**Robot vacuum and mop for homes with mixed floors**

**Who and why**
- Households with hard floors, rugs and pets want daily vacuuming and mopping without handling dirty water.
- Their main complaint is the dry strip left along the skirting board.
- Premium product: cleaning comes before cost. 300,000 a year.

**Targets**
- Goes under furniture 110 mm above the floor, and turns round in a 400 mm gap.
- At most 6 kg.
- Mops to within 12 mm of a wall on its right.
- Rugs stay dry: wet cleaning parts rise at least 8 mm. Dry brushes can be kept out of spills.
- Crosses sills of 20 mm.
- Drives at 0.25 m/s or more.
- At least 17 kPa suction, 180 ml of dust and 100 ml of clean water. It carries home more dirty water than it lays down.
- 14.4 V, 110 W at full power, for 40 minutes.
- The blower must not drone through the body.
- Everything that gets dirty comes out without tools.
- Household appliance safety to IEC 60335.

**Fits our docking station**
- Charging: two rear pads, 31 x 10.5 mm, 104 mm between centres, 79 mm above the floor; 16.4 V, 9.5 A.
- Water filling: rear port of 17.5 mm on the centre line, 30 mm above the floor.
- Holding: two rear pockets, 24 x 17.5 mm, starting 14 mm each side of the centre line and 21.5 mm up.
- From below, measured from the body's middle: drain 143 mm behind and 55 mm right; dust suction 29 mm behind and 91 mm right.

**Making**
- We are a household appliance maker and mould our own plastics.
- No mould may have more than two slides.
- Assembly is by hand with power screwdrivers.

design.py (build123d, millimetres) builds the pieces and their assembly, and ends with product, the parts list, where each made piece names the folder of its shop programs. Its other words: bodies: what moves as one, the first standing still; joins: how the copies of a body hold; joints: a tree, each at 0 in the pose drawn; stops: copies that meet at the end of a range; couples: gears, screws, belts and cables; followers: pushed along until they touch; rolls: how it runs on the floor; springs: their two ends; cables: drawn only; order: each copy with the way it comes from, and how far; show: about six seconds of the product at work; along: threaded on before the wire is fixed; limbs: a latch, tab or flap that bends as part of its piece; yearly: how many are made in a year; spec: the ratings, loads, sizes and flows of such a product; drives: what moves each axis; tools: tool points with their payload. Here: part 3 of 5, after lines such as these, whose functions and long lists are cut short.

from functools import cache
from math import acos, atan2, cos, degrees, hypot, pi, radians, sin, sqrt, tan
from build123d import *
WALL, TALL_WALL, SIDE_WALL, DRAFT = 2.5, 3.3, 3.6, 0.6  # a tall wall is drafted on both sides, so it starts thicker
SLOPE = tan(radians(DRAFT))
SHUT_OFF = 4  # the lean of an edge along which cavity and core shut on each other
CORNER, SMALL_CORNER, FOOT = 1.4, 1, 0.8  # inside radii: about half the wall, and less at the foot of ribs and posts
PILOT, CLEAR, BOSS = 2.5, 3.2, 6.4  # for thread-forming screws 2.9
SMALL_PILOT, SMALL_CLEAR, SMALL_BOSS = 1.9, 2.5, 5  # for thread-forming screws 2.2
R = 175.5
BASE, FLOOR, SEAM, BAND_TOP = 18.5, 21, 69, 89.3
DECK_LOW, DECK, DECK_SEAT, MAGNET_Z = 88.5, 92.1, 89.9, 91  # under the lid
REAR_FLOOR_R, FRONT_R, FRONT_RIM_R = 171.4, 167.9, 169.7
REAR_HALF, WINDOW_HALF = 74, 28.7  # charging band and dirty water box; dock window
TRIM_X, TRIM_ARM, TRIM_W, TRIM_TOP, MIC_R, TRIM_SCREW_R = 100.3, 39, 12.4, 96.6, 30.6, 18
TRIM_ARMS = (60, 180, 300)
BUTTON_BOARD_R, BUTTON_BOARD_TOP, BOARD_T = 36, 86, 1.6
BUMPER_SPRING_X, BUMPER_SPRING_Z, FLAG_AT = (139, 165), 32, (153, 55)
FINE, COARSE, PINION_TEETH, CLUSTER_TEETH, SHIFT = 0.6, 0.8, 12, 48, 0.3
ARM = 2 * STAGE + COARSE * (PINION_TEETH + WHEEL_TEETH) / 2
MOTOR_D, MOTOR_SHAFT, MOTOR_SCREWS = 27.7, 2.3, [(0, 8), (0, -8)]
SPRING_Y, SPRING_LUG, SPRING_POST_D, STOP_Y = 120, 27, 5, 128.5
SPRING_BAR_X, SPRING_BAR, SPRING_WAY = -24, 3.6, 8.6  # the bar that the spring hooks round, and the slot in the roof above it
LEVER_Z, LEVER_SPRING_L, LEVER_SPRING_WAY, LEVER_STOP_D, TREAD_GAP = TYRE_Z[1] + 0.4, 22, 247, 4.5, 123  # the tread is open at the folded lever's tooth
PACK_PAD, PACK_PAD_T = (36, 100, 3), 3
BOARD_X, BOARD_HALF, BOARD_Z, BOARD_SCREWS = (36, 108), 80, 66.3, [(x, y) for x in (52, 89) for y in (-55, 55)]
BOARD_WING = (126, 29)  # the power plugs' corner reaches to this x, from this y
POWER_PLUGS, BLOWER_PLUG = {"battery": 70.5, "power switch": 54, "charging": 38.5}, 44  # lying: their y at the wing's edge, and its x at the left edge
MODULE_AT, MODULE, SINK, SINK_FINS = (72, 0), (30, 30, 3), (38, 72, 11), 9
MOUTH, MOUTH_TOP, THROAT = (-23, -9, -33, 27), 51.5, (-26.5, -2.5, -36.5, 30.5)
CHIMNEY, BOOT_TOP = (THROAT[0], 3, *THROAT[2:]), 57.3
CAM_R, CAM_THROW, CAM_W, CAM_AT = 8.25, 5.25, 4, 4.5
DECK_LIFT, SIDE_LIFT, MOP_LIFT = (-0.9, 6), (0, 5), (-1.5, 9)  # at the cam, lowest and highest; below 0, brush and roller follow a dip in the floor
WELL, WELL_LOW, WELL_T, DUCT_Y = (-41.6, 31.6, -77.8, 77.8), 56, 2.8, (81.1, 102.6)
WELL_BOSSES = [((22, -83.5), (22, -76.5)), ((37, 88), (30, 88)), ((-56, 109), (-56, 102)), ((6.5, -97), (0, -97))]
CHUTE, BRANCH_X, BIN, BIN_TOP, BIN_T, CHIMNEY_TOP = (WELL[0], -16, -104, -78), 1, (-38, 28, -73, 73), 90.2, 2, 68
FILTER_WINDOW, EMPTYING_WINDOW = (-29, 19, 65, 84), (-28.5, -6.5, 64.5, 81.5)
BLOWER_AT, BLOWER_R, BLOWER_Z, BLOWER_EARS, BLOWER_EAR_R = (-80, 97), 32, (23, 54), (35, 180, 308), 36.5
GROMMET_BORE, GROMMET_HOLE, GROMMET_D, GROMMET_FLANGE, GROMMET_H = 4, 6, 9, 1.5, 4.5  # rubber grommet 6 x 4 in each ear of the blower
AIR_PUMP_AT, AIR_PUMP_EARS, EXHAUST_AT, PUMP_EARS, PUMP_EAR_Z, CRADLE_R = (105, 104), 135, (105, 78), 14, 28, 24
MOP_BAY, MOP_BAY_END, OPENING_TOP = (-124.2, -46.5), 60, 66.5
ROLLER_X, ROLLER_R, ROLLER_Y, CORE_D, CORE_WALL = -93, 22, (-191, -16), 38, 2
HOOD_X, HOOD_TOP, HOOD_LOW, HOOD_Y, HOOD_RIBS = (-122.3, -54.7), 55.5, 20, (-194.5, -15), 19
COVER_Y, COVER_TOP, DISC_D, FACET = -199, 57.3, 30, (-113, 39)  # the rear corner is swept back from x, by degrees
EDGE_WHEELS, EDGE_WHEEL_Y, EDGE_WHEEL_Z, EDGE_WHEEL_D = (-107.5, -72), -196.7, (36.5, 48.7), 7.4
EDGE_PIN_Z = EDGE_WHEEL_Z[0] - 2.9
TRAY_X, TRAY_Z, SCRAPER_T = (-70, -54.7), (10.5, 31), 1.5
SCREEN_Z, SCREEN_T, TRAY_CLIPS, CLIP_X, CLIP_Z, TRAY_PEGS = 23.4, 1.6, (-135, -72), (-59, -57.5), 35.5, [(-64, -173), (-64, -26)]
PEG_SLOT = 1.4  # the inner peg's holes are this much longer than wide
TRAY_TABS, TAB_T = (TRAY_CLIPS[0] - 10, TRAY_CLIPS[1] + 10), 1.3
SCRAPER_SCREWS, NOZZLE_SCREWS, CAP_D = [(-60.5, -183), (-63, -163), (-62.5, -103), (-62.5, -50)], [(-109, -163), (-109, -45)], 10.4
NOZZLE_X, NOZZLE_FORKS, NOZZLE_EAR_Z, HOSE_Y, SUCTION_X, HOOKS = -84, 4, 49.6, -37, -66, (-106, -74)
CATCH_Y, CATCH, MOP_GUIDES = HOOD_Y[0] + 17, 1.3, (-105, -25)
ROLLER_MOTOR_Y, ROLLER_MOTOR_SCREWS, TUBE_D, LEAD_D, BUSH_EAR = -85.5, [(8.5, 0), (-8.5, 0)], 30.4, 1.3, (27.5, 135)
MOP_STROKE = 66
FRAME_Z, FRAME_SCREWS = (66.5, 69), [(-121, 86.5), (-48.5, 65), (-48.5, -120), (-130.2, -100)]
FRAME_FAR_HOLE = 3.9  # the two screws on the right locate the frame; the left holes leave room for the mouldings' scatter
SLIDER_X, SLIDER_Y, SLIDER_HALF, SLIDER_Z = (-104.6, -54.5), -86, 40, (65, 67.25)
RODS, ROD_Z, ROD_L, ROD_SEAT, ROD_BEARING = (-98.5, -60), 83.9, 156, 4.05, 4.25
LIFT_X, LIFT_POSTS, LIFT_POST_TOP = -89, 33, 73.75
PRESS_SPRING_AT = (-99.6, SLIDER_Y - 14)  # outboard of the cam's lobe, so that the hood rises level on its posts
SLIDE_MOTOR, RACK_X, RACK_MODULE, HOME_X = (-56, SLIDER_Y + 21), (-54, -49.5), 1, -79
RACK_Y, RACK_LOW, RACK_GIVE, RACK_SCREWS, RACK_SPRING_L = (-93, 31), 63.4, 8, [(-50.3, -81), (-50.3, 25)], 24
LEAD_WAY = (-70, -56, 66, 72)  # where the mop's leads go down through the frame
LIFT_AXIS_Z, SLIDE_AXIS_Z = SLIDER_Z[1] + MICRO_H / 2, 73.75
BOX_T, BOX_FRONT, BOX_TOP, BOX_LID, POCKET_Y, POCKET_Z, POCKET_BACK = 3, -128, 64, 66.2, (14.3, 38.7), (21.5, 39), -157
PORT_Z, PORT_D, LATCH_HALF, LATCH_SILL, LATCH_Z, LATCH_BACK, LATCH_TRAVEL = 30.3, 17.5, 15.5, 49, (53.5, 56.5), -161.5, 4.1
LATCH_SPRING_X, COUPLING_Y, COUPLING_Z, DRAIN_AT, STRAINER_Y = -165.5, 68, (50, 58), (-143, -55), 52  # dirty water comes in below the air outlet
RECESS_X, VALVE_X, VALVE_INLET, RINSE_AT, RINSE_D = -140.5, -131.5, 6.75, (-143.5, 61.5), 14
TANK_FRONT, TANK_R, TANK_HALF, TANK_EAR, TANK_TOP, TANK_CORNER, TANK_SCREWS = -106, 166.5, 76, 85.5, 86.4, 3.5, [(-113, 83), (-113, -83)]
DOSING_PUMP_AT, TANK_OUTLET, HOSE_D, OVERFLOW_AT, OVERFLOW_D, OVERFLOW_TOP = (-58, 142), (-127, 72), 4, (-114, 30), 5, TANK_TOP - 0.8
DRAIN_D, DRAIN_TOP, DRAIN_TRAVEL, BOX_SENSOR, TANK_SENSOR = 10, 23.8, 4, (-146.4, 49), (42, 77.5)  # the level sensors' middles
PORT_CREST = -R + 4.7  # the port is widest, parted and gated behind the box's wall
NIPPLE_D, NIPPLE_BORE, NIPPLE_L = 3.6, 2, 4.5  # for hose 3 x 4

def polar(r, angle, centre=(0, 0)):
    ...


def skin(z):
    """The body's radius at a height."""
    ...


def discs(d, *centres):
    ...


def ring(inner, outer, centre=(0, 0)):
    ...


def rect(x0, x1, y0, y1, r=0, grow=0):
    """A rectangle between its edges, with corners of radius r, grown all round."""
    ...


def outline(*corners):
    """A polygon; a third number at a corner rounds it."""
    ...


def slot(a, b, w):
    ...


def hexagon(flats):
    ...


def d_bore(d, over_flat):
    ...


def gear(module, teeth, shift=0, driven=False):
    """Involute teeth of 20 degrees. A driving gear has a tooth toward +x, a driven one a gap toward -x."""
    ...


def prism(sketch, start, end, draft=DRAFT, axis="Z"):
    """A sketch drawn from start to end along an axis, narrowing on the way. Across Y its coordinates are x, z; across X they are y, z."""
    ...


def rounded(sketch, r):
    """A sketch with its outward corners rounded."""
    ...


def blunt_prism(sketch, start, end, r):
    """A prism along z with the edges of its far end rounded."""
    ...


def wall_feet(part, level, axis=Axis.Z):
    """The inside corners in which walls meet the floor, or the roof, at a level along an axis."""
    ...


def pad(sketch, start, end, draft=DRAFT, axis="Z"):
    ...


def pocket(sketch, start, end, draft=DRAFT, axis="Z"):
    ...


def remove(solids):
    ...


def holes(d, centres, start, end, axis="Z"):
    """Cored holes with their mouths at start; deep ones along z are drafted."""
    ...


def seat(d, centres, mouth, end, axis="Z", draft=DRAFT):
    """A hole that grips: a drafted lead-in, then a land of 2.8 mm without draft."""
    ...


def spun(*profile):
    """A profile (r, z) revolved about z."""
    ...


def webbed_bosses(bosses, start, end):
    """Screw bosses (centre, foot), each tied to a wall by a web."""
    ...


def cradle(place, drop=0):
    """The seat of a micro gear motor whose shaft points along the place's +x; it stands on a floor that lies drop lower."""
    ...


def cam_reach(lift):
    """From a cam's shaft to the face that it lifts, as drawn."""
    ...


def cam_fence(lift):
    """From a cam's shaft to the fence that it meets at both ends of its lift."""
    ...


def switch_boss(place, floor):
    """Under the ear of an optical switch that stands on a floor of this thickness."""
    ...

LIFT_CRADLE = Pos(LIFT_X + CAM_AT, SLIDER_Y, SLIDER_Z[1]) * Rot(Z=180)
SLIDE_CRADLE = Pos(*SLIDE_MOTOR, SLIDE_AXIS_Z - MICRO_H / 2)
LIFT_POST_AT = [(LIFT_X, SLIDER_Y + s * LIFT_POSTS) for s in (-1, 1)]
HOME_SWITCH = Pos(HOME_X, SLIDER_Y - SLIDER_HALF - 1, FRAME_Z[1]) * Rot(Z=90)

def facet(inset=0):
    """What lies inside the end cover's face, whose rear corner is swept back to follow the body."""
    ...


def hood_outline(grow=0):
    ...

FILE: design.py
def make_mop_hood():
    (x0, x1), (y0, y1), roof = HOOD_X, HOOD_Y, HOOD_TOP - WALL
    capped = [SCRAPER_SCREWS[1], NOZZLE_SCREWS[0]]
    with BuildPart() as hood:
        skirt = outline((x0 - 0.6, HOOD_LOW), (x0 + 1, HOOD_LOW), (x0 + 1, HOOD_LOW + 7.6), (x0 - 0.5, HOOD_LOW + 6.5))
        pad(hood_outline() + skirt - hood_outline(-WALL) - rect(ROLLER_X, 0, 0, TRAY_Z[1] + SCRAPER_T + 0.2), y0, y1, 0, "Y")
        add(facet(y0 - COVER_Y), mode=Mode.INTERSECT)
        # ribs along the top, which stop at the caps; a finger's recess in the rear wall
        pitch = (x1 - x0 - 10) / (HOOD_RIBS - 1)
        grooves = Sketch([rect(x0 + 5 + k * pitch - 0.45, x0 + 5 + k * pitch + 0.45, y0 - 1, -95) for k in range(HOOD_RIBS)])
        spring_land = Pos(*PRESS_SPRING_AT) * rect(-4, 4, -4, 8)
        pocket(grooves - discs(10, LIFT_POST_AT[0]) - spring_land, HOOD_TOP + 1, HOOD_TOP - 0.3, 0)
        for dx, low in ((3.7, 0.35), (2.6, 0.8), (1.6, 1.6)):  # finer ribs over the rear shoulder
            pocket(rect(x0 + dx - 0.2, x0 + dx + 0.4, y0 - 1, -95), HOOD_TOP + 1, HOOD_TOP - low, 0)
        pocket(outline((x0 - 1, 29), (x0 + 1.2, 31), (x0 + 1.5, HOOD_TOP + 1), (x0 - 1, HOOD_TOP + 1)), -170, -184, 0, "Y")
        # wells for the screws of the scraper and the nozzle bar
        for centres, bottom in ((SCRAPER_SCREWS[:2], TRAY_Z[1] + SCRAPER_T), (NOZZLE_SCREWS, NOZZLE_EAR_Z)):
            for centre in centres:
                d = CAP_D if centre in capped or centre[1] > y0 / 2 else 7
                pad(discs(d + 3.2, centre), roof + 1, bottom)
                holes(d, [centre], HOOD_TOP, bottom + 2)
            holes(CLEAR, centres, bottom, bottom + 2)
        # the scraper's inner screws lie under the body, so they go in from below
        inner, bottom = SCRAPER_SCREWS[2:], TRAY_Z[1] + SCRAPER_T
        pad(Sketch() + [discs(7, centre) + slot(centre, (x1 - 2, centre[1]), 1.8) for centre in inner], roof + 1, bottom)
        holes(PILOT, inner, bottom, bottom + 8)
        holes(3.6, inner, HOOD_TOP, bottom + 10)
        # catches for the tray and the end cover, guide posts, the spring's seat, ways for the hoses
        remove(clip_windows())
        pad(Sketch([rect(x - 4, x + 4, CATCH_Y - 3, CATCH_Y) for x in HOOKS]), roof, roof - CATCH, 0)
        pad(discs(7.6, *LIFT_POST_AT), HOOD_TOP, LIFT_POST_TOP)
        holes(PILOT, LIFT_POST_AT, LIFT_POST_TOP, HOOD_TOP)
        pad(discs(4, PRESS_SPRING_AT), HOOD_TOP, HOOD_TOP + 2, 0)
        pad(discs(NIPPLE_D, (NOZZLE_X, HOSE_Y)), HOOD_TOP, HOOD_TOP + NIPPLE_L)
        holes(NIPPLE_BORE, [(NOZZLE_X, HOSE_Y)], roof, HOOD_TOP + NIPPLE_L)
        holes(HOSE_D - 0.2, [(SUCTION_X, HOSE_Y)], roof, HOOD_TOP)  # grips the dirty water hose
    return hood.part


def make_screw_cap():
    with BuildPart() as cap:
        pad(discs(CAP_D + 0.4), 0, -2.6, 0)
        holes(CAP_D - 2.4, [(0, 0)], -2.6, -1.2)
    return cap.part


def cover_outline(grow=0):
    x0, x1 = HOOD_X[0] - 1.6 - grow, HOOD_X[1] + 0.5 + grow
    top, step, sill = COVER_TOP + grow, TRAY_X[0] - 0.5 + grow, TRAY_Z[1] + 0.1 - grow
    return outline((x0, HOOD_LOW - grow), (step, HOOD_LOW - grow), (step, sill), (x1, sill), (x1, top, 6 + grow), (x0, top, 6 + grow)) \
        - rect(ROLLER_X, step + 1, 0, sill) + discs(2 * (ROLLER_R - 1 + grow), (ROLLER_X, ROLLER_R)) + rect(ROLLER_X, ROLLER_X + ROLLER_R - 1 + grow, ROLLER_R, TRAY_Z[1] + 1)


def edge_pin_cores():
    centres = [(x, EDGE_WHEEL_Y) for x in EDGE_WHEELS]
    return prism(discs(1.98, *centres), EDGE_PIN_Z + 17.5, EDGE_PIN_Z, 0) + prism(discs(2.3, *centres), COVER_TOP + 1, EDGE_PIN_Z + 17.5)


def hook_outline():
    """A catch arm from the side. Its barb lies behind the rib under the hood's roof, and lets go over 45 degrees at a pull of 30 N."""
    y, z = CATCH_Y - 0.1, HOOD_TOP - WALL - CATCH - 0.1
    return outline((COVER_Y + 2, z - 2.1), (y + 5, z - 1.8), (y + 5, z - 0.5), (y + CATCH + 0.6, z + CATCH), (y + CATCH, z + CATCH), (y, z), (COVER_Y + 2, z))


def catch_cores():
    """The room above the catch arms, between the cover and their barbs."""
    return prism(Sketch([rect(x - 3.4, x + 3.4, HOOD_Y[0] + 1, CATCH_Y - 0.1 + CATCH) for x in HOOKS]), HOOD_TOP - WALL - CATCH - 0.1, COVER_TOP + 1, 0)


def make_end_cover():
    back, axle = HOOD_Y[0], (ROLLER_X, ROLLER_R)
    with BuildPart() as cover:
        pad(cover_outline(), back + 10, COVER_Y, DRAFT, "Y")
        add(facet(), mode=Mode.INTERSECT)
        front = [face for face in cover.faces() if face.normal_at().Y < -0.5]
        fillet([edge for edge in cover.edges() if sum(edge in face.edges() for face in front) == 1], 1)
        remove(facet(back - COVER_Y))
        hollow = Compound(prism(cover_outline(-2.2) - [rect(x - 5.5, x + 5.5, EDGE_WHEEL_Z[0] - 4, R) for x in EDGE_WHEELS], back + 10, COVER_Y + 1, DRAFT, "Y"))
        remove(hollow.intersect(facet(WALL)[0]))
        # recess for the disc, the panel's seam, windows of the edge wheels
        holes(DISC_D + 0.2, [axle], COVER_Y - 1, COVER_Y + 0.6, "Y")
        seam = outline((FACET[0] + 3, 50.4), (HOOD_X[1] - 2.2, 50.4, 2.4), (HOOD_X[1] - 2.2, TRAY_Z[1]), (HOOD_X[1] - 2.8, TRAY_Z[1]), (HOOD_X[1] - 2.8, 49.8, 1.8), (FACET[0] + 3, 49.8))
        pocket(seam, COVER_Y - 1, COVER_Y + 0.25, 0, "Y")
        pocket(Sketch([rect(x - 3.95, x + 3.95, *EDGE_WHEEL_Z, 0.6) for x in EDGE_WHEELS]), COVER_Y - 1, back + 3, DRAFT, "Y")
        # a groove takes the edge of the hood's roof, and two lugs lie inside its walls
        x0, x1, roof = FACET[0] + 2, HOOD_X[1] - 7, HOOD_TOP - WALL
        pad(rect(x0, x1, HOOD_TOP + 0.1, COVER_TOP - 0.15), back - 0.5, back + 1, 0, "Y")
        pad(rect(x0, x1, roof - 2, roof - 0.1), COVER_Y + WALL, back + 1, DRAFT, "Y")
        for x, way, tip in ((HOOD_X[0] + WALL + 0.4, 1, back + 10), (HOOD_X[1] - WALL - 0.4, -1, back + 3)):
            add(prism(rect(x, x + way * 1.8, 35, 47), COVER_Y, tip, DRAFT, "Y")[0].intersect(facet(1)[0]))
        # seat of the roller's bearing 685, and two catch arms
        pad(discs(15.6, axle), COVER_Y + WALL, -184, 1.5, "Y")
        pocket(discs(9, axle), -184, COVER_Y + WALL, 1.5, "Y")
        seat(10.96, [axle], -184, -189, "Y", 3)
        for x in HOOKS:
            arm = outline((x - 3, COVER_Y + 2), (x + 3, COVER_Y + 2), (x + 2.7, CATCH_Y + 5), (x - 2.7, CATCH_Y + 5))
            add(Compound(prism(hook_outline(), x - 3, x + 3, 0, "X")).intersect(prism(arm, 40, 60, 0)[0]))
        remove(edge_pin_cores())  # the wheels' pins go in through the top
    return cover.part


DISC_T = 0.5


def make_end_disc():
    with BuildPart() as disc:
        pad(discs(DISC_D), 0, DISC_T, 0)
    return disc.part


def make_edge_wheel():
    with BuildPart() as wheel:
        pad(ring(1.1, EDGE_WHEEL_D / 2), EDGE_WHEEL_Z[0] + 0.3, EDGE_WHEEL_Z[1] - 0.3, 0)
        chamfer(wheel.edges().filter_by(GeomType.CIRCLE).sort_by(SortBy.RADIUS)[-2:], 0.4)
    return wheel.part


def clip_windows():
    """In the hood's front wall: windows for the tray's clips, and recesses for its tabs."""
    windows = Sketch([rect(y - 4.4, y + 4.4, CLIP_Z, CLIP_Z + 3.5) for y in TRAY_CLIPS])
    recesses = Sketch([rect(y - 3.3, y + 3.3, TRAY_Z[1], CLIP_Z + 3.5) for y in TRAY_TABS])
    return prism(windows, HOOD_X[1] + 1, CLIP_X[1] - 0.1, 0, "X") + prism(recesses, HOOD_X[1] + 1, HOOD_X[1] - 0.15 - TAB_T, 0, "X")


def screen_notch():
    return prism(rect(TRAY_X[0], TRAY_X[0] + 3, SCREEN[2] - 0.3, SCREEN[3] + 0.3), SCREEN_Z, TRAY_Z[1], -SHUT_OFF)

def make_drip_tray():
    """It clips into the hood's front wall, and is pulled off with 20 N to be rinsed."""
    (x0, x1), (low, top), (back, face), z = TRAY_X, TRAY_Z, CLIP_X, CLIP_Z - 0.15
    plan = (x0, x1, COVER_Y, ROLLER_Y[1])
    clip = outline((back - 0.3, low + 2), (x1 - 1, low + 2), (x1 - 1, SCREEN_Z), (face, SCREEN_Z), (face, z), (face + 0.9, z + 0.9), (face + 0.9, z + 1.2), (face - 0.4, z + 3.4), (back, z + 3.4))
    with BuildPart() as tray:
        pad(rect(*plan, 1.6), top, low)
        fillet(tray.faces().sort_by(Axis.Z)[0].edges(), 1.2)
        remove(blunt_prism(rect(*plan, 1.2, -1.8), top, low + 2, FOOT))
        # the rear wall is cut down for the screen, which lies on it and on ribs
        remove(screen_notch())
        pad(Sketch([rect(x1 - 4, x1 - 1, y - 0.8, y + 0.8) for y in (-180, -103, -30)]), low + 2, SCREEN_Z)
        pad(discs(3.4, *TRAY_PEGS), low + 2, top + 2)
        # two tabs lie flush in the hood's face, so that the clips behind it have no play
        pad(Sketch([rect(x1 - 0.1 - TAB_T, x1 - 0.1, y - 3, y + 3) for y in TRAY_TABS]), top, CLIP_Z + 3)
        pocket(Sketch([rect(x1 - 3, x1 + 1, y - 4.5, y + 4.5) for y in TRAY_CLIPS]), top, SCREEN_Z, 0)  # frees the clips
        for y in TRAY_CLIPS:
            add(prism(clip, y - 4, y + 4, 0, "Y")[0].intersect(prism(rect(x0, x1, y - 4, y + 4), low + 2, top + 10)[0]))
    return tray.part


SCREEN = (ROLLER_X + ROLLER_R - 0.4, TRAY_X[1] - 2.2, ROLLER_Y[0] + 1, ROLLER_Y[1] - 3)


def peg_slot(w):
    """The tray's outer peg locates, and the inner one only keeps it from turning."""
    x, y = TRAY_PEGS[1]
    return (x, y - PEG_SLOT / 2), (x, y + PEG_SLOT / 2), w


def make_tray_screen():
    """Its lip lies on the pile under the scraper. Slots of 1.2 keep hair and crumbs from the hose."""
    x0, x1, y0, y1 = SCREEN
    taken = [*TRAY_CLIPS, HOSE_Y, *(y for _, y in TRAY_PEGS)]
    slots = [rect(x0 + 3.8, x1 - 2.4, y - 0.6, y + 0.6) for y in range(y0 + 4, int(y1) - 3, 3) if all(abs(y - other) > 5.5 for other in taken)]
    clips = [rect(CLIP_X[0] - 0.6, x1 + 1, y - 4.3, y + 4.3) for y in TRAY_CLIPS]
    with BuildPart() as screen:
        pad(rect(*SCREEN) - slots - clips - discs(3.5, TRAY_PEGS[0]) - slot(*peg_slot(3.5)) - discs(HOSE_D + 0.4, (SUCTION_X, HOSE_Y)), SCREEN_Z, SCREEN_Z + SCREEN_T, 0)
    return screen.part


SCRAPER, CLIP_NOTCH = (-74, -56.5, ROLLER_Y[0] + 2, ROLLER_Y[1] - 2), 8.4
SCRAPER_HOLES = [(PILOT, SCRAPER_SCREWS[:2]), (CLEAR, SCRAPER_SCREWS[2:] + TRAY_PEGS[:1]), (5, [(SUCTION_X, HOSE_Y)])]


def make_scraper():
    """The pile comes up from the floor against its rounded edge, which stands 1 mm into it and wrings it out over the tray."""
    with BuildPart() as scraper:
        pad(rect(*SCRAPER, 1) - [rect(CLIP_X[0] - 0.8, 0, y - CLIP_NOTCH / 2, y + CLIP_NOTCH / 2) for y in TRAY_CLIPS], 0, SCRAPER_T, 0)
        for d, centres in SCRAPER_HOLES:
            holes(d, centres, 0, SCRAPER_T)
        pocket(slot(*peg_slot(CLEAR)), 0, SCRAPER_T, 0)
    return scraper.part


def make_nozzle_bar():
    """Channels of 1 x 1 under the hood's roof fork four times, so that all 16 ways are of one length. The spouts touch the pile, and the pump doses in pulses."""
    roof, (y0, y1) = HOOD_TOP - WALL, (ROLLER_Y[0] + 3, ROLLER_Y[1] - 3)
    lane, span, ends = (ROLLER_X - NOZZLE_X) / NOZZLE_FORKS, y1 - y0, [(y0 + y1) / 2]
    channels = [rect(NOZZLE_X, NOZZLE_X, ends[0], HOSE_Y, 0, 0.5)]
    for k in range(1, NOZZLE_FORKS + 1):
        x, reach = NOZZLE_X + k * lane, span / 2 ** (k + 1)
        channels += [part for y in ends for part in (rect(x, x - lane, y, y, 0, 0.5), rect(x, x, y - reach, y + reach, 0, 0.5))]
        ends = [y + s * reach for y in ends for s in (-1, 1)]
    spouts = [(ROLLER_X, y) for y in ends]
    with BuildPart() as bar:
        pad(rect(ROLLER_X - 2.5, NOZZLE_X + 2.5, y0, y1, 2), NOZZLE_EAR_Z, roof)
        pad(Sketch() + [slot((x, y), (ROLLER_X - 2, y), BOSS + 1) for x, y in NOZZLE_SCREWS], NOZZLE_EAR_Z, NOZZLE_EAR_Z - 2.4, 0)
        pad(discs(BOSS, *NOZZLE_SCREWS), NOZZLE_EAR_Z - 2.4, NOZZLE_EAR_Z - 8)
        holes(PILOT, NOZZLE_SCREWS, NOZZLE_EAR_Z, NOZZLE_EAR_Z - 8)
        pad(discs(3.4, *spouts), NOZZLE_EAR_Z, 2 * ROLLER_R - 0.2)
        pocket(Sketch() + channels, roof, roof - 1, 0)
        holes(1.2, spouts, 2 * ROLLER_R - 0.2, roof - 0.6)
    return bar.part


def make_motor_tube():
    """The hood's inner end, with the tube that holds the roller's motor."""
    y, axle = HOOD_Y[1], (ROLLER_X, ROLLER_R)
    with BuildPart() as tube:
        pad(hood_outline() + discs(2 * ROLLER_R - 6, axle), y, y + WALL, 0, "Y")
        pad((hood_outline(-WALL - 0.1) - hood_outline(-WALL - 1.3)) & rect(-R, R, TRAY_Z[1] + 4, R), y, y - 2, 0, "Y")
        pad(discs(TUBE_D, axle), y, ROLLER_MOTOR_Y - WALL, DRAFT, "Y")
        holes(SMALL_CLEAR, [polar(*BUSH_EAR, axle)], y + WALL, y, "Y")
        pocket(discs(26, axle), y + WALL, ROLLER_MOTOR_Y, DRAFT, "Y")
        pad(discs(11, axle), ROLLER_MOTOR_Y - WALL, ROLLER_MOTOR_Y - WALL - 3, 0, "Y")
        holes(7.9, [axle], ROLLER_MOTOR_Y - WALL - 3, ROLLER_MOTOR_Y - WALL, "Y")  # lip seal 4 x 8 x 3
        holes(5, [axle], ROLLER_MOTOR_Y - WALL, ROLLER_MOTOR_Y, "Y")
        holes(2.8, [(ROLLER_X + dx, ROLLER_R) for dx, _ in ROLLER_MOTOR_SCREWS], ROLLER_MOTOR_Y - WALL, ROLLER_MOTOR_Y, "Y")
    return tube.part


def make_roller_bush():
    """The roller's inner end runs on it, wet. It sits on the motor tube's taper, and a screw in its ear holds it."""
    r, bore, ear = CORE_D / 2 - CORE_WALL - 0.2, TUBE_D / 2 + 0.15, polar(*BUSH_EAR)
    with BuildPart() as bush:
        add(spun((bore, 0), (r + 2.2, 0), (r + 2.2, 0.9), (r, 0.9), (r - 0.12, 11), (r - 0.6, 12), (bore - 12 * SLOPE, 12)))
        pad(slot(polar(r + 2.4, BUSH_EAR[1]), ear, SMALL_BOSS + 1), 0, 0.9, 0)
        pad(discs(SMALL_BOSS + 1, ear), 0.9, 5.5)
        holes(SMALL_PILOT, [ear], 0, 5.5)
    return bush.part


def make_tube_plug():
    """It shuts the motor tube and grips the motor's two wires."""
    with BuildPart() as plug:
        add(spun((0, -1.2), (14.5, -1.2), (14.5, 0), (13.3, 0), (13.3, 3), (11, 3), (11, 0.8), (0, 0.8)))
        holes(LEAD_D - 0.1, [(-1.5, 0), (1.5, 0)], -1.2, 0.8)
    return plug.part


ROLLER_L, CORE_BORE = ROLLER_Y[1] - ROLLER_Y[0], CORE_D - 2 * CORE_WALL


def make_roller_core():
    with BuildPart() as core:
        pad(ring(CORE_BORE / 2, CORE_D / 2), 0, ROLLER_L, 0)
    return core.part


def make_roller_pile():
    with BuildPart() as pile:
        pad(ring(CORE_D / 2, ROLLER_R), 0, ROLLER_L, 0)
    return pile.part


def make_roller_cap():
    """Hollow, with the spigot that slips into the end cover's bearing."""
    r = CORE_BORE / 2 - 0.03
    with BuildPart() as cap:
        add(spun((0, 12.3), (r - 0.15, 12.3, 2), (r, 0), (ROLLER_R - 2, 0), (ROLLER_R - 2, -1.5), (r - 2.4, -1.5), (r - 2.6, 10, SMALL_CORNER), (3.4, 10, SMALL_CORNER), (3.3, 7), (2.46, 7), (2.46, 1.9), (2.1, 1.5), (0, 1.5)))
        holes(2, [(0, 0)], 1.5, 10)
    return cap.part


DOG_Y, DOG_FLATS, SOCKET_WAIST = ROLLER_MOTOR_Y - 6.5, 11, 4
DOG_L, DOG_BORE = 8, (3.98, 3.48)


def make_roller_socket():
    """Takes the drive dog, half way along the core."""
    with BuildPart() as socket:
        pad(discs(CORE_BORE - 0.06), SOCKET_WAIST, 10)
        add(blunt_prism(discs(CORE_BORE - 0.06), SOCKET_WAIST, 0, SMALL_CORNER + 2.2))
        remove(blunt_prism(ring(9.2, CORE_BORE / 2 - 2.2), 10, 2.2, SMALL_CORNER))
        remove(blunt_prism(rounded(hexagon(DOG_FLATS + 0.4), 0.8), 10, 2.2, 0.6))
    return socket.part


def make_drive_dog():
    with BuildPart() as dog:
        pad(hexagon(DOG_FLATS), 0, DOG_L - 0.6, 0)
        pad(hexagon(DOG_FLATS - 0.4), DOG_L - 0.6, DOG_L, 45)  # lead-in
        pocket(d_bore(*DOG_BORE), 0, DOG_L, 0)
    return dog.part


# ---------------------------------------------------------------- mop slide and lift

def rod_cores(d, y0, y1):
    return prism(discs(d, *[(x, ROD_Z) for x in RODS]), y0, y1, 0, "Y")


FRAME_STOPS = (SLIDER_Y - SLIDER_HALF, SLIDER_Y + SLIDER_HALF + MOP_STROKE)
LATCH_TONGUE = (LATCH_BACK, LATCH_BACK + 4, -6, 6)


def spring_peg(y, length):
    """A flat peg inside the rack's spring."""
    return rect(RACK_SCREWS[0][0] - 1.5, RACK_SCREWS[0][0] + 1.5, y, y + length)


def peg_core():
    """The steel that comes through the frame to form the top of its peg."""
    x, y = RACK_SCREWS[0][0], RACK_Y[1] + RACK_SPRING_L
    return prism(rect(x - 1.8, x + 1.8, y - 3.3, y), FRAME_Z[1] + 1, RACK_LOW + 1.4, 0)


def make_mop_frame():
    """Roof of the mop bay and of the dirty water box: it carries the rods, the rack and the clean tank. The mop's hoses and leads bow out over its left end."""
    (low, top), (y0, y1), x, seat_y = FRAME_Z, FRAME_STOPS, RACK_SCREWS[0][0], RACK_Y[1] + RACK_SPRING_L
    with BuildPart() as frame:
        plate = rect(MOP_BAY[0] - 3, -43.3, -R, TANK_HALF) + rect(-R, -100, -TANK_HALF, TANK_HALF) + slot(FRAME_SCREWS[3], (MOP_BAY[0], FRAME_SCREWS[3][1]), 10) + rect(-126, -108, 70, 91.5, 3)
        window = rect(SLIDER_X[0] - 0.7, RACK_X[0], y0, y1) + rect(RACK_X[0], RACK_X[1] + 0.5, SLIDE_MOTOR[1] - 11, y1) + rect(HOME_X - 1.6, HOME_X + 1.6, y0 - 6, y0 + 1)
        window += rect(RODS[0] + 4, RODS[1] - 3.7, y1 - 1, MOP_BAY_END - 12) + rect(-92, -70, y1, MOP_BAY_END + 1)
        latch_slot = rect(LATCH_TONGUE[0] + 0.08, LATCH_TONGUE[1] + 0.3, LATCH_TONGUE[2] - 0.3, LATCH_TONGUE[3] + 0.3)
        pad((plate & discs(2 * REAR_FLOOR_R - 1)) - window - latch_slot - rect(*LEAD_WAY, 2), low, top, 0)
        for rod in RODS:
            pad(rect(rod - 3.7, rod + 3.7, y0 - 4.2, y0) + rect(rod - 3.7, rod + 3.7, y1, y1 + 4.2), top, ROD_Z + 4.3)
        remove(rod_cores(ROD_SEAT, y0 - 6, y0 + 1) + rod_cores(ROD_SEAT, y1 - 1, y1 + 6))
        # the rack's two posts, and the seat of its spring
        pad(discs(SMALL_BOSS, *RACK_SCREWS), low, RACK_LOW - 0.1)
        holes(SMALL_PILOT, RACK_SCREWS, RACK_LOW - 0.1, top)
        pad(rect(x - 3.3, x + 3.3, seat_y, seat_y + 3), low, RACK_LOW - 3.2, 0)
        pad(spring_peg(seat_y, -3), RACK_LOW - 1.4, RACK_LOW + 1.4, 0)
        remove(peg_core())
        # fixings
        pad(discs(BOSS + 0.4, *TANK_SCREWS), top, TANK_EAR - WALL)
        holes(PILOT, TANK_SCREWS, TANK_EAR - WALL, top)
        holes(FRAME_FAR_HOLE, FRAME_SCREWS[:2], low, top)
        holes(CLEAR, FRAME_SCREWS[2:], low, top)
        holes(OVERFLOW_D + 1, [OVERFLOW_AT], low, top)
        switch_boss(HOME_SWITCH, top - low)
        pocket(rect(VALVE_X - VALVE_INLET - 0.6, VALVE_X + 4.2, -4.2, 4.2, 1), low, top, 0)
    return frame.part


def make_mop_rack():
    """It slides on two posts against a spring of 5 to 10 N, so that the extended mop gives way to a wall."""
    low, top, (y0, y1), x = RACK_LOW, FRAME_Z[0] - 0.1, RACK_Y, RACK_SCREWS[0][0]
    pitch_z, pitch = SLIDE_AXIS_Z - RACK_MODULE * PINION_TEETH / 2, pi * RACK_MODULE
    first, count = SLIDE_MOTOR[1] - 2.5 * pitch, int(MOP_STROKE / pitch) + 6
    flank = lambda y, s, z: (y + s * (pitch / 4 - 0.05 - (z - pitch_z) * tan(radians(20))), z)
    teeth = [outline(*[flank(first + k * pitch, s, z) for s, z in ((-1, top), (1, top), (1, pitch_z + 0.68), (-1, pitch_z + 0.68))]) for k in range(count)]
    with BuildPart() as rack:
        pad(rect(RACK_X[0] - 0.3, x + 4.6, y0, y1) - [slot((x, y - RACK_GIVE), (x, y), SMALL_BOSS + 0.2) for _, y in RACK_SCREWS], low, top, 0)
        pad(Sketch(teeth), *RACK_X, 0, "X")
        pad(rect(x - 3.3, x + 3.3, y1 - 2, y1), low, low - 3, 0)
        pad(spring_peg(y1, RACK_SPRING_L - RACK_GIVE - 3.4), low - 1.4, low + 1.4, 0)  # keeps the spring straight
    return rack.part


def make_mop_slider():
    (x0, x1), (low, top), y0, y1 = SLIDER_X, SLIDER_Z, SLIDER_Y - SLIDER_HALF, SLIDER_Y + SLIDER_HALF
    cup, swing = PRESS_SPRING_AT, CAM_R + CAM_THROW + 1
    with BuildPart() as slider:
        pad(rect(x0, x1, y0, y1) - rect(LIFT_X - 2.7, LIFT_X + 2.7, SLIDER_Y - swing, SLIDER_Y + swing), low, top, 0)
        for x in RODS:
            pad(rect(x - 4.4, x + 4.4, y0, y0 + 3.9) + rect(x - 4.4, x + 4.4, y1 - 3.9, y1), top, ROD_Z + 4.3)
        remove(rod_cores(ROD_BEARING, y0 - 1, y0 + 5) + rod_cores(ROD_BEARING, y1 - 5, y1 + 1))
        pad(discs(11.6, *LIFT_POST_AT) + [rect(RODS[0] + 4, LIFT_X, y, y + s * 3.9) for y, s in ((y0, 1), (y1, -1))], top, LIFT_POST_TOP + MOP_LIFT[0] - 0.3)
        holes(7.7, LIFT_POST_AT, low, LIFT_POST_TOP)
        pad(discs(9.8, cup), top, 80.5)
        holes(6.8, [cup], low, 78.5)
        pad(rect(HOME_X - 0.8, HOME_X + 0.8, y0 - 4, y0 + 2), low, top + 8)  # flag for the home switch
        cradle(LIFT_CRADLE)
        cradle(SLIDE_CRADLE, SLIDE_AXIS_Z - LIFT_AXIS_Z)
    return slider.part


def make_slide_pinion():
    with BuildPart() as pinion:
        pad(Rot(Z=-90) * gear(RACK_MODULE, PINION_TEETH), -2, 2, 0)
        pocket(d_bore(2.96, 2.46), -3, 3, 0)
    return pinion.part


YOKE_T, YOKE_Z = 2.3, LIFT_AXIS_Z + cam_reach(MOP_LIFT)


def yoke_outline():
    low, high, t, knee = LIFT_POST_TOP, YOKE_Z, YOKE_T, 25
    half = [(LIFT_POSTS + 4.5, low), (LIFT_POSTS + 4.5, low + t), (knee + 3, low + t), (knee + 0.5, high + t)]
    under = [(knee - 0.5, high), (knee + 2, low)]
    side = lambda s: [(s * y, z) for y, z in under + half]
    return outline(*side(1), *side(-1)[::-1])


def make_lift_yoke():
    """Bridges the hood's posts over the cam; its tab is the cam's fence."""
    fence = cam_fence(MOP_LIFT) - CAM_R * SLOPE
    with BuildPart() as yoke:
        pad(yoke_outline(), -3.5, 3.5, 0, "X")
        pad(rect(-2.3, 2.3, fence, fence + 2.6), YOKE_Z, HOOD_TOP + 1)
        holes(CLEAR, [(0, -LIFT_POSTS), (0, LIFT_POSTS)], LIFT_POST_TOP, LIFT_POST_TOP + YOKE_T)
    return yoke.part


# ---------------------------------------------------------------- water

def box_outline(grow=0):
    recess = rect(RECESS_X + grow, 0, -6.5 + grow, 6.5 - grow, SMALL_CORNER - grow)
    return (discs(2 * (R + grow)) & rect(-2 * R, BOX_FRONT + grow, -REAR_HALF + 0.1 - grow, REAR_HALF - 0.1 + grow)) - recess


def pocket_cores():
    """The two pockets by which the station holds the robot."""
    return prism(Sketch([rect(s * POCKET_Y[0], s * POCKET_Y[1], *POCKET_Z, 1.8, 0.15) for s in (1, -1)]), -R - 1, POCKET_BACK, 3, "X")


def port_core():
    return prism(discs(PORT_D + 0.2, (0, PORT_Z)), -R - 1, -R + 6, 0, "X") + prism(discs(10.4, (0, PORT_Z)), -R + 6, RECESS_X + 1.5, DRAFT, "X")


def latch_notch():
    return prism(outline((-LATCH_HALF, LATCH_SILL, 1.5), (LATCH_HALF, LATCH_SILL, 1.5), (LATCH_HALF + 0.25, SEAM + 3), (-LATCH_HALF - 0.25, SEAM + 3)), -R - 1, -R + 4.4, 0, "X")


COUPLING_PORTS = [(COUPLING_Y, z) for z in COUPLING_Z]


def coupling_cores():
    return prism(discs(2.6, *COUPLING_PORTS), BOX_FRONT + 4, BOX_FRONT - BOX_T - 0.6, DRAFT, "X")


def make_dirty_box():
    shaft_back, step = LATCH_TONGUE[1] + 0.2, POCKET_Z[1] + 2.3
    with BuildPart() as box:
        pad(box_outline(), BASE, FLOOR, 0)
        fillet(box.faces().sort_by(Axis.Z)[0].edges().filter_by(lambda edge: edge.center().X > -R + 20), FOOT)  # clears the corners of the chassis's sill
        pad(box_outline(), FLOOR, BOX_TOP)
        pad(ring(skin(BOX_TOP) - 2, skin(BOX_TOP)) & rect(-R, 0, -REAR_HALF + 0.6, REAR_HALF - 0.6), BOX_TOP, SEAM - 0.2)
        # the water's room lies round the pockets and round a dry shaft for the latch
        for half, floor in ((LATCH_HALF + 2.2, step), (POCKET_Y[1] + 1.9, FLOOR + 0.3)):
            room = box_outline(-BOX_T) - rect(-R - 5, shaft_back + 2, -half, half, 2)
            remove(blunt_prism(rounded(room, 2), BOX_TOP, floor, CORNER))
        remove(blunt_prism(rounded(discs(2 * (R - 2.6)) & rect(-R, shaft_back, -LATCH_HALF - 0.2, LATCH_HALF + 0.2), CORNER), BOX_TOP, step, SMALL_CORNER))
        remove(blunt_prism(rounded(discs(2 * (R - 2.9)) & rect(-R, shaft_back - 0.3, -POCKET_Y[0] + 2.2, POCKET_Y[0] - 2.2), 2), step + 2, FLOOR + 0.3, CORNER))
        pad(discs(HOSE_D + 0.8, *COUPLING_PORTS), BOX_FRONT - 1, BOX_FRONT + 3, 2, "X")  # nipples that enter the coupling
        remove(pocket_cores() + latch_notch() + coupling_cores())
        for core in port_core():
            remove(core)
        holes(DRAIN_D, [DRAIN_AT], BASE, FLOOR + 0.3)
        pad(Sketch([Pos(*DRAIN_AT) * Rot(Z=a) * rect(7.3, 9.3, -1, 1) for a in (0, 120, 240)]), FLOOR + 0.3, DRAIN_TOP + DRAIN_TRAVEL + 1)  # guides of the drain plug
    return box.part


def make_box_cover():
    with BuildPart() as cover:
        plate = (box_outline(-0.5) & discs(2 * (skin(BOX_TOP) - 2.15))) - rect(*LATCH_TONGUE, 0, 0.2)
        pad(plate - rect(-R, LATCH_BACK - 1.6, -LATCH_HALF, LATCH_HALF), BOX_TOP, BOX_LID, 0)
        pad(Sketch([rect(BOX_FRONT - BOX_T - 1.4, BOX_FRONT - BOX_T - 0.2, s * 12, s * 45) + rect(-155, BOX_FRONT - 5.4, s * (REAR_HALF - BOX_T - 1.5), s * (REAR_HALF - BOX_T - 0.3)) for s in (1, -1)]), BOX_TOP, BOX_TOP - 1.5, 0)
        pad(discs(RINSE_D + 2.6, RINSE_AT), BOX_TOP, BOX_TOP - 1.5, 0)
        holes(RINSE_D, [RINSE_AT], BOX_TOP - 1.5, BOX_LID - 1.1)
        holes(RINSE_D + 2.4, [RINSE_AT], BOX_LID, BOX_LID - 1.1)
        pad(discs(4.4, DRAIN_AT), BOX_TOP, DRAIN_TOP + 5 + DRAIN_TRAVEL)  # guides the drain spring, and stops the plug
    return cover.part


def make_rinse_plug():
    """It shuts the hole through which the strainer is rinsed."""
    r = RINSE_D / 2
    with BuildPart() as plug:
        add(spun((0, -4), (r + 0.25, -4), (r + 0.25, -1.1), (r + 1.3, -1.1), (r + 1.3, -0.1), (r - 1.2, -0.1), (r - 1.2, -2.8), (0, -2.8)))
        pad(rect(-3.5, 3.5, -0.7, 0.7), -2.8, -0.1, 0)  # grip
    return plug.part


def make_box_latch():
    """Pressed down by a finger, its tongue leaves the slot in the mop frame."""
    (low, top), half, (x0, x1, y0, y1) = LATCH_Z, LATCH_HALF - 0.3, LATCH_TONGUE
    with BuildPart() as latch:
        pad(discs(2 * (skin(top) - 0.3)) & rect(-2 * R, x1, -half, half, CORNER), low, top, 0)
        pad(ring(R - 5, R - 3) & rect(-R, 0, 1.5 - half, half - 1.5), low, LATCH_SILL - 2)  # apron behind the sill
        pad(rect(x0, x1, -half + 4, half - 4), top, BOX_TOP)
        pad(outline((x0 + 0.1, BOX_TOP), (x1 - 0.1, BOX_TOP), (x1 - 0.1, FRAME_Z[0] - 0.1), (x0 + 0.9, FRAME_Z[0] + 1.8), (x0 + 0.15, FRAME_Z[0] + 1.8)), y0, y1, 0, "Y")
        pad(discs(4, (LATCH_SPRING_X, 0)), low, low - 2, 0)
    return latch.part


PORT_SEAT, PORT_END, PORT_SEAL, PORT_SEAL_T = PORT_Z + PORT_D / 2 - 0.8, RECESS_X + 0.1, (3.8, 9.4), 3


def make_fill_port():
    """A funnel that leads the station's nozzle through the box to the fill valve."""
    x0, x1, x2 = -R + 0.2, LATCH_BACK - 0.5, PORT_END
    with BuildPart() as port:
        add(Pos(Z=PORT_Z) * Rot(Y=90) * spun((7.4, x0), (PORT_D / 2 - 0.05, x0), (PORT_D / 2, PORT_CREST), (PORT_D / 2 - 0.1, x1), (5.05, x1), (4.8, x2), (1.9, x2), (2, x2 - 2), (3.1, x2 - 4), (3.3, x1 - 2), (6.4, x1 - 4)))
        pocket(outline((x0 + 5, PORT_SEAT + 0.05), (x1 + 1, PORT_SEAT - 0.05), (x1 + 1, PORT_SEAT + 2), (x0 + 5, PORT_SEAT + 2)), -6, 6, 0, "Y")  # seat of the latch's spring
    return port.part


def make_port_seal():
    """Squeezed by a fifth or more between the port and the fill valve when the box is latched."""
    with BuildPart() as seal:
        pad(ring(PORT_SEAL[0] / 2, PORT_SEAL[1] / 2), 0, PORT_SEAL_T, 0)
    return seal.part


STRAINER = (-162.8, BOX_FRONT - BOX_T - 0.8, FLOOR + 0.3, BOX_TOP - 0.1)


def make_strainer():
    x0, x1, z0, z1 = STRAINER
    with BuildPart() as strainer:
        slots = [rect(x, x + 1.6, z0 + a, z0 + b, 0.5) for x in range(round(x0) + 4, round(x1) - 4, 4) for a, b in ((2, 14), (17, 30), (35, 40))]
        pad(outline((x0, z0, CORNER), (x1, z0, CORNER), (x1, z1), (x0, z1)) - slots, STRAINER_Y - 0.8, STRAINER_Y + 0.8, 0, "Y")
        pad(rect(x1 - 14, x1, sum(COUPLING_Z) / 2 - 0.9, sum(COUPLING_Z) / 2 + 0.9), STRAINER_Y + 0.8, COUPLING_Y + 2.2, DRAFT, "Y")  # baffle between the inlet and the air outlet
    return strainer.part


def make_drain_plug():
    """A spring holds it on the hole in the box's floor, and the station's drain tube lifts it by its button."""
    with BuildPart() as plug:
        add(spun((0, BASE + 0.2), (2, BASE + 0.2), (2.3, FLOOR + 0.3), (7, FLOOR + 0.3), (7, DRAIN_TOP), (2.3, DRAIN_TOP), (2, DRAIN_TOP + 5), (0, DRAIN_TOP + 5)))
    return plug.part


COUPLING, COUPLING_T = (MOP_BAY_END + 2.7, REAR_HALF + 0.3, FLOOR, BOX_TOP - 0.5), 7
COUPLING_BORE = HOSE_D - 0.2


def make_coupling():
    """It grips the box's two nipples from behind, and the dirty water hose and the air hose from the front."""
    with BuildPart() as coupling:
        pad(rect(*COUPLING, SMALL_CORNER) - discs(COUPLING_BORE, *COUPLING_PORTS), 0, COUPLING_T, 0)
    return coupling.part


def tank_outline(grow=0):
    return rounded(discs(2 * (TANK_R + grow)) & rect(-R, TANK_FRONT + grow, -TANK_HALF - grow, TANK_HALF + grow), TANK_CORNER + grow)


def tank_outlet_core():
    return prism(discs(NIPPLE_BORE + 0.1, TANK_OUTLET), TANK_HALF + NIPPLE_L + 1, TANK_HALF - 3, DRAFT, "Y")


def make_clean_tank():
    """110 ml. A standpipe vents it, and lets an overfill run out through the mop bay."""
    with BuildPart() as tank:
        add(blunt_prism(tank_outline(), TANK_EAR, FRAME_Z[1], FOOT + 1.8))
        pad(tank_outline(), TANK_EAR, TANK_TOP)
        pocket(tank_outline(-1.8), TANK_TOP, FRAME_Z[1] + 1.8)
        pad(Sketch([slot((x, y), (x, y * 0.97), BOSS + 1) + rect(x - 3.7, x + 3.7, y, y * (TANK_HALF - 1) / abs(y)) for x, y in TANK_SCREWS]), TANK_EAR, TANK_EAR - WALL, 0)
        holes(CLEAR, TANK_SCREWS, TANK_EAR - WALL, TANK_EAR)
        holes(8.06, [(VALVE_X, 0)], FRAME_Z[1], FRAME_Z[1] + 1.8)
        pad(discs(OVERFLOW_D + 3.2, OVERFLOW_AT), FRAME_Z[1] + 1.8, OVERFLOW_TOP)
        fillet(wall_feet(tank.part, FRAME_Z[1] + 1.8), FOOT)
        holes(OVERFLOW_D, [OVERFLOW_AT], FRAME_Z[1], OVERFLOW_TOP)
        pad(discs(NIPPLE_D + 0.1, TANK_OUTLET), TANK_HALF - 1, TANK_HALF + NIPPLE_L, DRAFT, "Y")
        remove(tank_outlet_core())
    return tank.part


def make_tank_cover():
    with BuildPart() as cover:
        pad(tank_outline(), TANK_TOP, TANK_TOP + 1.8, 0)
        pad(tank_outline(-1.95) - tank_outline(-3.1), TANK_TOP, TANK_TOP - 1.5, 0)
    return cover.part


# ---------------------------------------------------------------- air path

def well_outline(grow=0):
    x0, x1, y0, _ = WELL
    return rect(x0, x1, y0, DUCT_Y[1], 5 + grow, grow) + rect(x0, BRANCH_X, CHUTE[2], 0, 5 + grow, grow) + rect(BLOWER_AT[0], 0, *DUCT_Y, 0, grow) + discs(2 * (17 + grow), BLOWER_AT)


def make_bin_well():
    """A tray under the upper shell: the bin's seat, the duct to the blower, and the chute by which the station empties the bin."""
    x0, x1, y0, y1 = WELL
    floor = WELL_LOW + WELL_T
    with BuildPart() as well:
        add(blunt_prism(well_outline(), DECK_LOW, WELL_LOW, CORNER + 1))
        rooms = well_outline(-WELL_T) - [rect(x0, x1, y - way * WELL_T, y - way * 0.2) for y, way in ((y1, 1), (y0, -1))]  # bin, duct and chute
        remove(blunt_prism(rounded(rooms, 2), DECK_LOW, floor, SMALL_CORNER))
        for (a, b, *_), y, margin, sill in ((FILTER_WINDOW, y1, 1, FILTER_WINDOW[2] - 1), (EMPTYING_WINDOW, y0, 2.2, FLAP_Z - FLAP[1] / 2 - 0.6)):
            pocket(rect(a - margin, b + margin, y - 3.8, y + 3.8), DECK_LOW, sill)
        pad(rect(*CHUTE, 4.4, -0.6), floor, FLOOR + 0.2)
        pocket(rect(*CHUTE, 2, -3.2), floor + SMALL_CORNER, FLOOR)
        pocket(rect(*THROAT, 4), WELL_LOW, BOOT_TOP - 0.1, 0)
        pocket(rect(*CHIMNEY, 4), BOOT_TOP - 0.1, floor, 0)
        holes(24, [BLOWER_AT], WELL_LOW, floor)
        webbed_bosses(WELL_BOSSES, DECK_LOW, DECK_LOW - 8)
    return well.part


def bin_windows(side):
    window, y = (FILTER_WINDOW, BIN[3]) if side > 0 else (EMPTYING_WINDOW, BIN[2])
    return prism(rect(*window, 2), y + side, y - side * 2.8, 0, "Y")


FILTER = (-35, 25, 60.6, 70.6)


def make_dust_bin():
    """215 ml. The dirt comes up a low chimney and past the flap on it; the air leaves through the filter at the left end."""
    low = WELL_LOW + WELL_T
    with BuildPart() as dust_bin:
        add(blunt_prism(rect(*BIN, 4), BIN_TOP, low, SMALL_CORNER))
        pocket(rect(*BIN, 2, -BIN_T), BIN_TOP, low + BIN_T)
        pad(rect(CHIMNEY[0] - 1, *CHIMNEY[1:], 5, 1.8), low + BIN_T, CHIMNEY_TOP)
        fillet(wall_feet(dust_bin.part, low + BIN_T), SMALL_CORNER)
        pocket(rect(*CHIMNEY, 4), low, CHIMNEY_TOP)
        pad(Sketch([rect(x, x + s * 5, FILTER[2] - 2, FILTER[2]) for x, s in ((BIN[0] + 1, 1), (BIN[1] - 1, -1))]), low + BIN_T, BIN_TOP - 4)  # ribs that hold the filter
        remove(bin_windows(1) + bin_windows(-1))
    return dust_bin.part


INLET_FLAP = (CHIMNEY[0] - 2.7, CHIMNEY[1] + 1.5, CHIMNEY[2] - 1.5, CHIMNEY[3] + 1.5, 5)


def make_inlet_flap():
    """Glued along its rear edge. The air lifts it, and it falls shut on the chimney when the blower stops."""
    with BuildPart() as flap:
        pad(rect(*INLET_FLAP), CHIMNEY_TOP, CHIMNEY_TOP + FLAP_T, 0)
    return flap.part


BIN_SPIGOT = -BIN_T - 2


def make_bin_cover():
    with BuildPart() as cover:
        pad(rect(*BIN, 4), BIN_TOP, BIN_TOP + 2, 0)
        pad(rect(*BIN, 0.8, BIN_SPIGOT), BIN_TOP, BIN_TOP - 3.4)
        remove(blunt_prism(rect(*BIN, 1.2, BIN_SPIGOT - 1.4), BIN_TOP - 3.4, BIN_TOP, FOOT))
        for y in (-49, 49):  # finger wells
            add(blunt_prism(rect(-17, 7, y - 8, y + 8, 6), BIN_TOP, BIN_TOP - 7, SMALL_CORNER + 1.8))
            fillet(wall_feet(cover.part, BIN_TOP).sort_by_distance((-5, y, BIN_TOP))[0], SMALL_CORNER)
            remove(blunt_prism(rect(-17, 7, y - 8, y + 8, 4, -1.8), BIN_TOP + 2, BIN_TOP - 5.2, SMALL_CORNER))
    return cover.part


FLAP, FLAP_T, EMPTYING_FLAP_T, FLAP_Z = (25, 22, 1.5), 1, 2, sum(FILTER_WINDOW[2:]) / 2
BIN_GASKET = (58, 29.4, 2), (49, 20, 2)  # length, width and corner radius, outside and inside
CHUTE_GASKET = (32, 29.4, 2), (25.8, 22.8, 1.5)
BIN_SEAL = [(BIN[1] - BIN[0] + 2 * grow, BIN[3] - BIN[2] + 2 * grow, r) for grow, r in ((1 - BIN_T, 3), (BIN_SPIGOT, 0.8))]
GASKET, GASKET_T, EXHAUST_FOAM, EXHAUST_T = (24, 40), 3, (22, 22, 2), 5


def foam_frame(sizes):
    outside, inside = (rect(-w / 2, w / 2, -h / 2, h / 2, r) for w, h, r in sizes)
    with BuildPart() as frame:
        pad(outside - inside, 0, GASKET_T, 0)
    return frame.part


def make_bin_gasket():
    """Round the bin's outlet; the well squeezes it by a third."""
    return foam_frame(BIN_GASKET)


def make_chute_gasket():
    """Round the emptying flap, squeezed likewise."""
    return foam_frame(CHUTE_GASKET)


def make_bin_seal():
    """Round the cover's spigot; the bin's wall squeezes it by a third, which holds the cover on."""
    return foam_frame(BIN_SEAL)


def make_emptying_flap():
    """Glued along its top edge. The blower holds it shut, and the station's suction bends it into the chute."""
    with BuildPart() as flap:
        pad(rect(-FLAP[0] / 2, FLAP[0] / 2, -FLAP[1] / 2, FLAP[1] / 2, FLAP[2]), 0, EMPTYING_FLAP_T, 0)
    return flap.part

def make_blower_gasket():
    with BuildPart() as gasket:
        pad(ring(GASKET[0] / 2, GASKET[1] / 2), 0, GASKET_T, 0)
    return gasket.part


def make_blower_cradle():
    """A rubber cup that keeps the motor's noise from the chassis."""
    with BuildPart() as cup:
        add(spun((12, FLOOR), (CRADLE_R - FOOT, FLOOR), (CRADLE_R, FLOOR + FOOT), (CRADLE_R + 0.1, FLOOR + 6.5), (21, FLOOR + 6.5), (20.9, BLOWER_Z[0]), (12, BLOWER_Z[0])))
    return cup.part


def make_battery_pad():
    """The bottom cover squeezes it by a third; it takes up the cells' swelling."""
    w, h, r = PACK_PAD
    with BuildPart() as foam:
        pad(rect(-w / 2, w / 2, -h / 2, h / 2, r), 0, PACK_PAD_T, 0)
    return foam.part


def make_exhaust_foam():
    w, h, r = EXHAUST_FOAM
    with BuildPart() as foam:
        pad(rect(-w / 2, w / 2, -h / 2, h / 2, r), 0, EXHAUST_T, 0)
    return foam.part


# ---------------------------------------------------------------- boards

BOARD_CORNERS = [(BOARD_WING[0], BOARD_HALF), (BOARD_X[0], BOARD_HALF), (BOARD_X[0], -BOARD_HALF), (BOARD_X[1], -BOARD_HALF), (BOARD_X[1], BOARD_WING[1]), BOARD_WING]
BOARD_R = 3


def make_main_board():
    with BuildPart() as board:
        pad(outline(*[(*corner, BOARD_R) for corner in BOARD_CORNERS]), 0, BOARD_T, 0)
        holes(CLEAR, BOARD_SCREWS, 0, BOARD_T)
        holes(3, [(BLOWER_PLUG, BOARD_HALF - 4.7)], 0, BOARD_T)  # for the peg of the blower's socket
    return board.part


def sink_section():
    """Across x, with the fins upward."""
    w, _, h = SINK
    pitch = (w - 1.8) / (SINK_FINS - 1)
    return rect(-w / 2, w / 2, 0, 3) + [rect(k * pitch - w / 2, k * pitch - w / 2 + 1.8, 0, h) for k in range(SINK_FINS)]


def make_heat_sink():
    with BuildPart() as sink:
        pad(sink_section(), -SINK[1] / 2, SINK[1] / 2, 0, "Y")
    return sink.part


BUTTON_BOARD_HOLES = [polar(TRIM_SCREW_R, a) for a in TRIM_ARMS]


def make_button_board():
    with BuildPart() as board:
        pad(discs(2 * BUTTON_BOARD_R), 0, BOARD_T, 0)
        holes(2.7, BUTTON_BOARD_HOLES, 0, BOARD_T)
    return board.part


# ---------------------------------------------------------------- springs

SPRINGS = {  # outside diameter, wire, active coils, free length, fitted length
    "arm": (8, 1, 44, 48, ARM - SPRING_POST_D / 2 - SPRING_BAR_X), "lever": (3, 0.3, 40, 18, LEVER_SPRING_L), "bumper": (6, 0.5, 12, 31, BUMPER_SPRING_X[1] - BUMPER_SPRING_X[0]),
    "press": (6, 0.5, 16, 38, 23), "latch": (6, 0.5, 7, 19, LATCH_Z[0] - PORT_SEAT), "rack": (6, 0.6, 13, 33.5, RACK_SPRING_L),
    "drain": (6, 0.6, 22, 50, BOX_TOP - DRAIN_TOP), "key": (12, 0.5, 4, 13, TRIM_TOP - 1.7 - BUTTON_BOARD_TOP)}


def make_spring(kind):
    d, wire, _, _, length = SPRINGS[kind]
    with BuildPart() as spring:
        pad(ring(d / 2 - wire, d / 2), 0, length, 0)
    return spring.part


# ---------------------------------------------------------------- bought parts, to their catalogue sizes

def make_screw(d, length):
    """Thread-forming pan head screw."""
    r, head, high = d / 2, 0.95 * d, 0.83 * d
    with BuildPart() as screw:
        add(spun((0, -length), (0.2 * r, -length), (r, 0.8 * d - length), (r, 0), (head, 0), (head, 0.55 * high), (0.65 * head, high), (0, high)))
        pocket(rect(-r, r, -r / 4, r / 4) + rect(-r / 4, r / 4, -r, r), high, high / 2, 0)
    return screw.part


def make_motor_screw(length):
    with BuildPart() as screw:  # ISO 7045 M2.5
        add(spun((0, -length), (0.95, -length), (1.25, 0.3 - length), (1.25, 0), (2.5, 0), (2.5, 0.9), (1.45, 2.1), (0, 2.1)))
    return screw.part


def make_pin(d, length):
    r, edge = d / 2, d / 10
    with BuildPart() as pin:
        add(spun((0, 0), (r - edge, 0), (r, edge), (r, length - edge), (r - edge, length), (0, length)))
    return pin.part


def make_ring(bore, d, high):
    """A washer, a seal or one ring of a bearing."""
    with BuildPart() as part:
        pad(ring(bore / 2, d / 2), 0, high, 0)
    return part.part


def make_e_clip():
    with BuildPart() as clip:
        pad(ring(1.6, 3.5) - outline((0, 0), (4, -3), (4, 3)), 0, 0.6, 0)
    return clip.part


def make_dc_motor(length, encoder=False):
    """A can of 27.7 with a plastic end cap."""
    with BuildPart() as motor:
        add(spun((0, -length - 2.5), (5, -length - 2.5), (5, -length), (MOTOR_D / 2 - 0.5, -length), (MOTOR_D / 2 - 0.5, 5.5 - length), (MOTOR_D / 2, 5.5 - length), (MOTOR_D / 2, 0, 0.9), (5, 0), (5, 2), (0, 2)))
        holes(MOTOR_SHAFT + 0.04, [(0, 0)], 2, -1)
        holes(2.5, MOTOR_SCREWS, 0, -3)
        pad(rect(-9.3, -8.9, -1.4, 1.4) + rect(8.9, 9.3, -1.4, 1.4), -length, -length - 3, 0)  # terminals
        if encoder:
            pad(discs(24), -length - 2.5, -length - 3.7, 0)
            pad(discs(14), -length - 3.7, -length - 7, 0)  # magnetic disc
    return motor.part


def make_dc_shaft():
    with BuildPart() as shaft:
        pad(discs(MOTOR_SHAFT), -0.9, 12, 0)
    return shaft.part


def make_micro_motor(encoder=False):
    """N20, with its gears housed against dust."""
    with BuildPart() as motor:
        pad(rect(-6, 6, -5, 5), 0, -9, 0)
        pad(discs(12) & rect(-7, 7, -5, 5), -9, -24, 0)
        pad(discs(5), -24, -25, 0)
        pad(rect(-4.2, -3.8, -0.9, 0.9) + rect(3.8, 4.2, -0.9, 0.9), -24, -26.6, 0)
        pad(discs(4), 0, 0.8, 0)
        holes(3.06, [(0, 0)], 0.8, -2)
        if encoder:
            pad(rect(-6, 6, -5, 5, 1), -25.6, -26.6, 0)
            pad(discs(9), -26.6, -29.2, 0)  # magnetic disc
    return motor.part


def make_micro_shaft():
    with BuildPart() as shaft:
        pad(discs(3), -1.9, 1, 0)
        pad(d_bore(3, 2.5), 1, 10, 0)
    return shaft.part


def make_roller_motor():
    with BuildPart() as motor:
        add(spun((0, -62), (11.6, -62), (11.6, -30), (12, -30), (12, 0), (0, 0)))
        holes(4.06, [(0, 0)], 0, -3)
        holes(2.5, ROLLER_MOTOR_SCREWS, 0, -3)
    return motor.part


def make_roller_shaft():
    with BuildPart() as shaft:
        pad(discs(4), -2.9, 6.4, 0)
        pad(d_bore(4, 3.5), 6.4, 14.3, 0)
    return shaft.part


BLOWER_OUTLET = (-28, -6, 31, 44)  # from x to x, its end in y, and its height
BLOWER_EAR_Z = (PUMP_EAR_Z + GROMMET_FLANGE, PUMP_EAR_Z + GROMMET_H - GROMMET_FLANGE)


def make_blower():
    (low, top), (x0, x1, y1, z) = BLOWER_Z, BLOWER_OUTLET
    with BuildPart() as blower:
        pad(discs(42), low, z - 10, 0)
        pad(discs(2 * BLOWER_R) + rect(x0, x1, 0, y1), z - 10, top, 0)
        ears = [polar(BLOWER_EAR_R, a) for a in BLOWER_EARS]
        arms = Sketch() + [slot((0, 0), ear, GROMMET_D) for ear in ears]
        pad(arms, *BLOWER_EAR_Z, 0)
        pad(arms & discs(2 * BLOWER_R - 2), BLOWER_EAR_Z[1], z - 10, 0)
        holes(GROMMET_HOLE, ears, *BLOWER_EAR_Z)
        pocket(discs(2 * BLOWER_R - 4) + rect(x0 + 2, x1 - 2, 0, y1), z - 8, top - 2, 0)
        holes(24, [(0, 0)], top, top - 2)
        holes(3.06, [(0, 0)], z - 8, z - 11)
    return blower.part
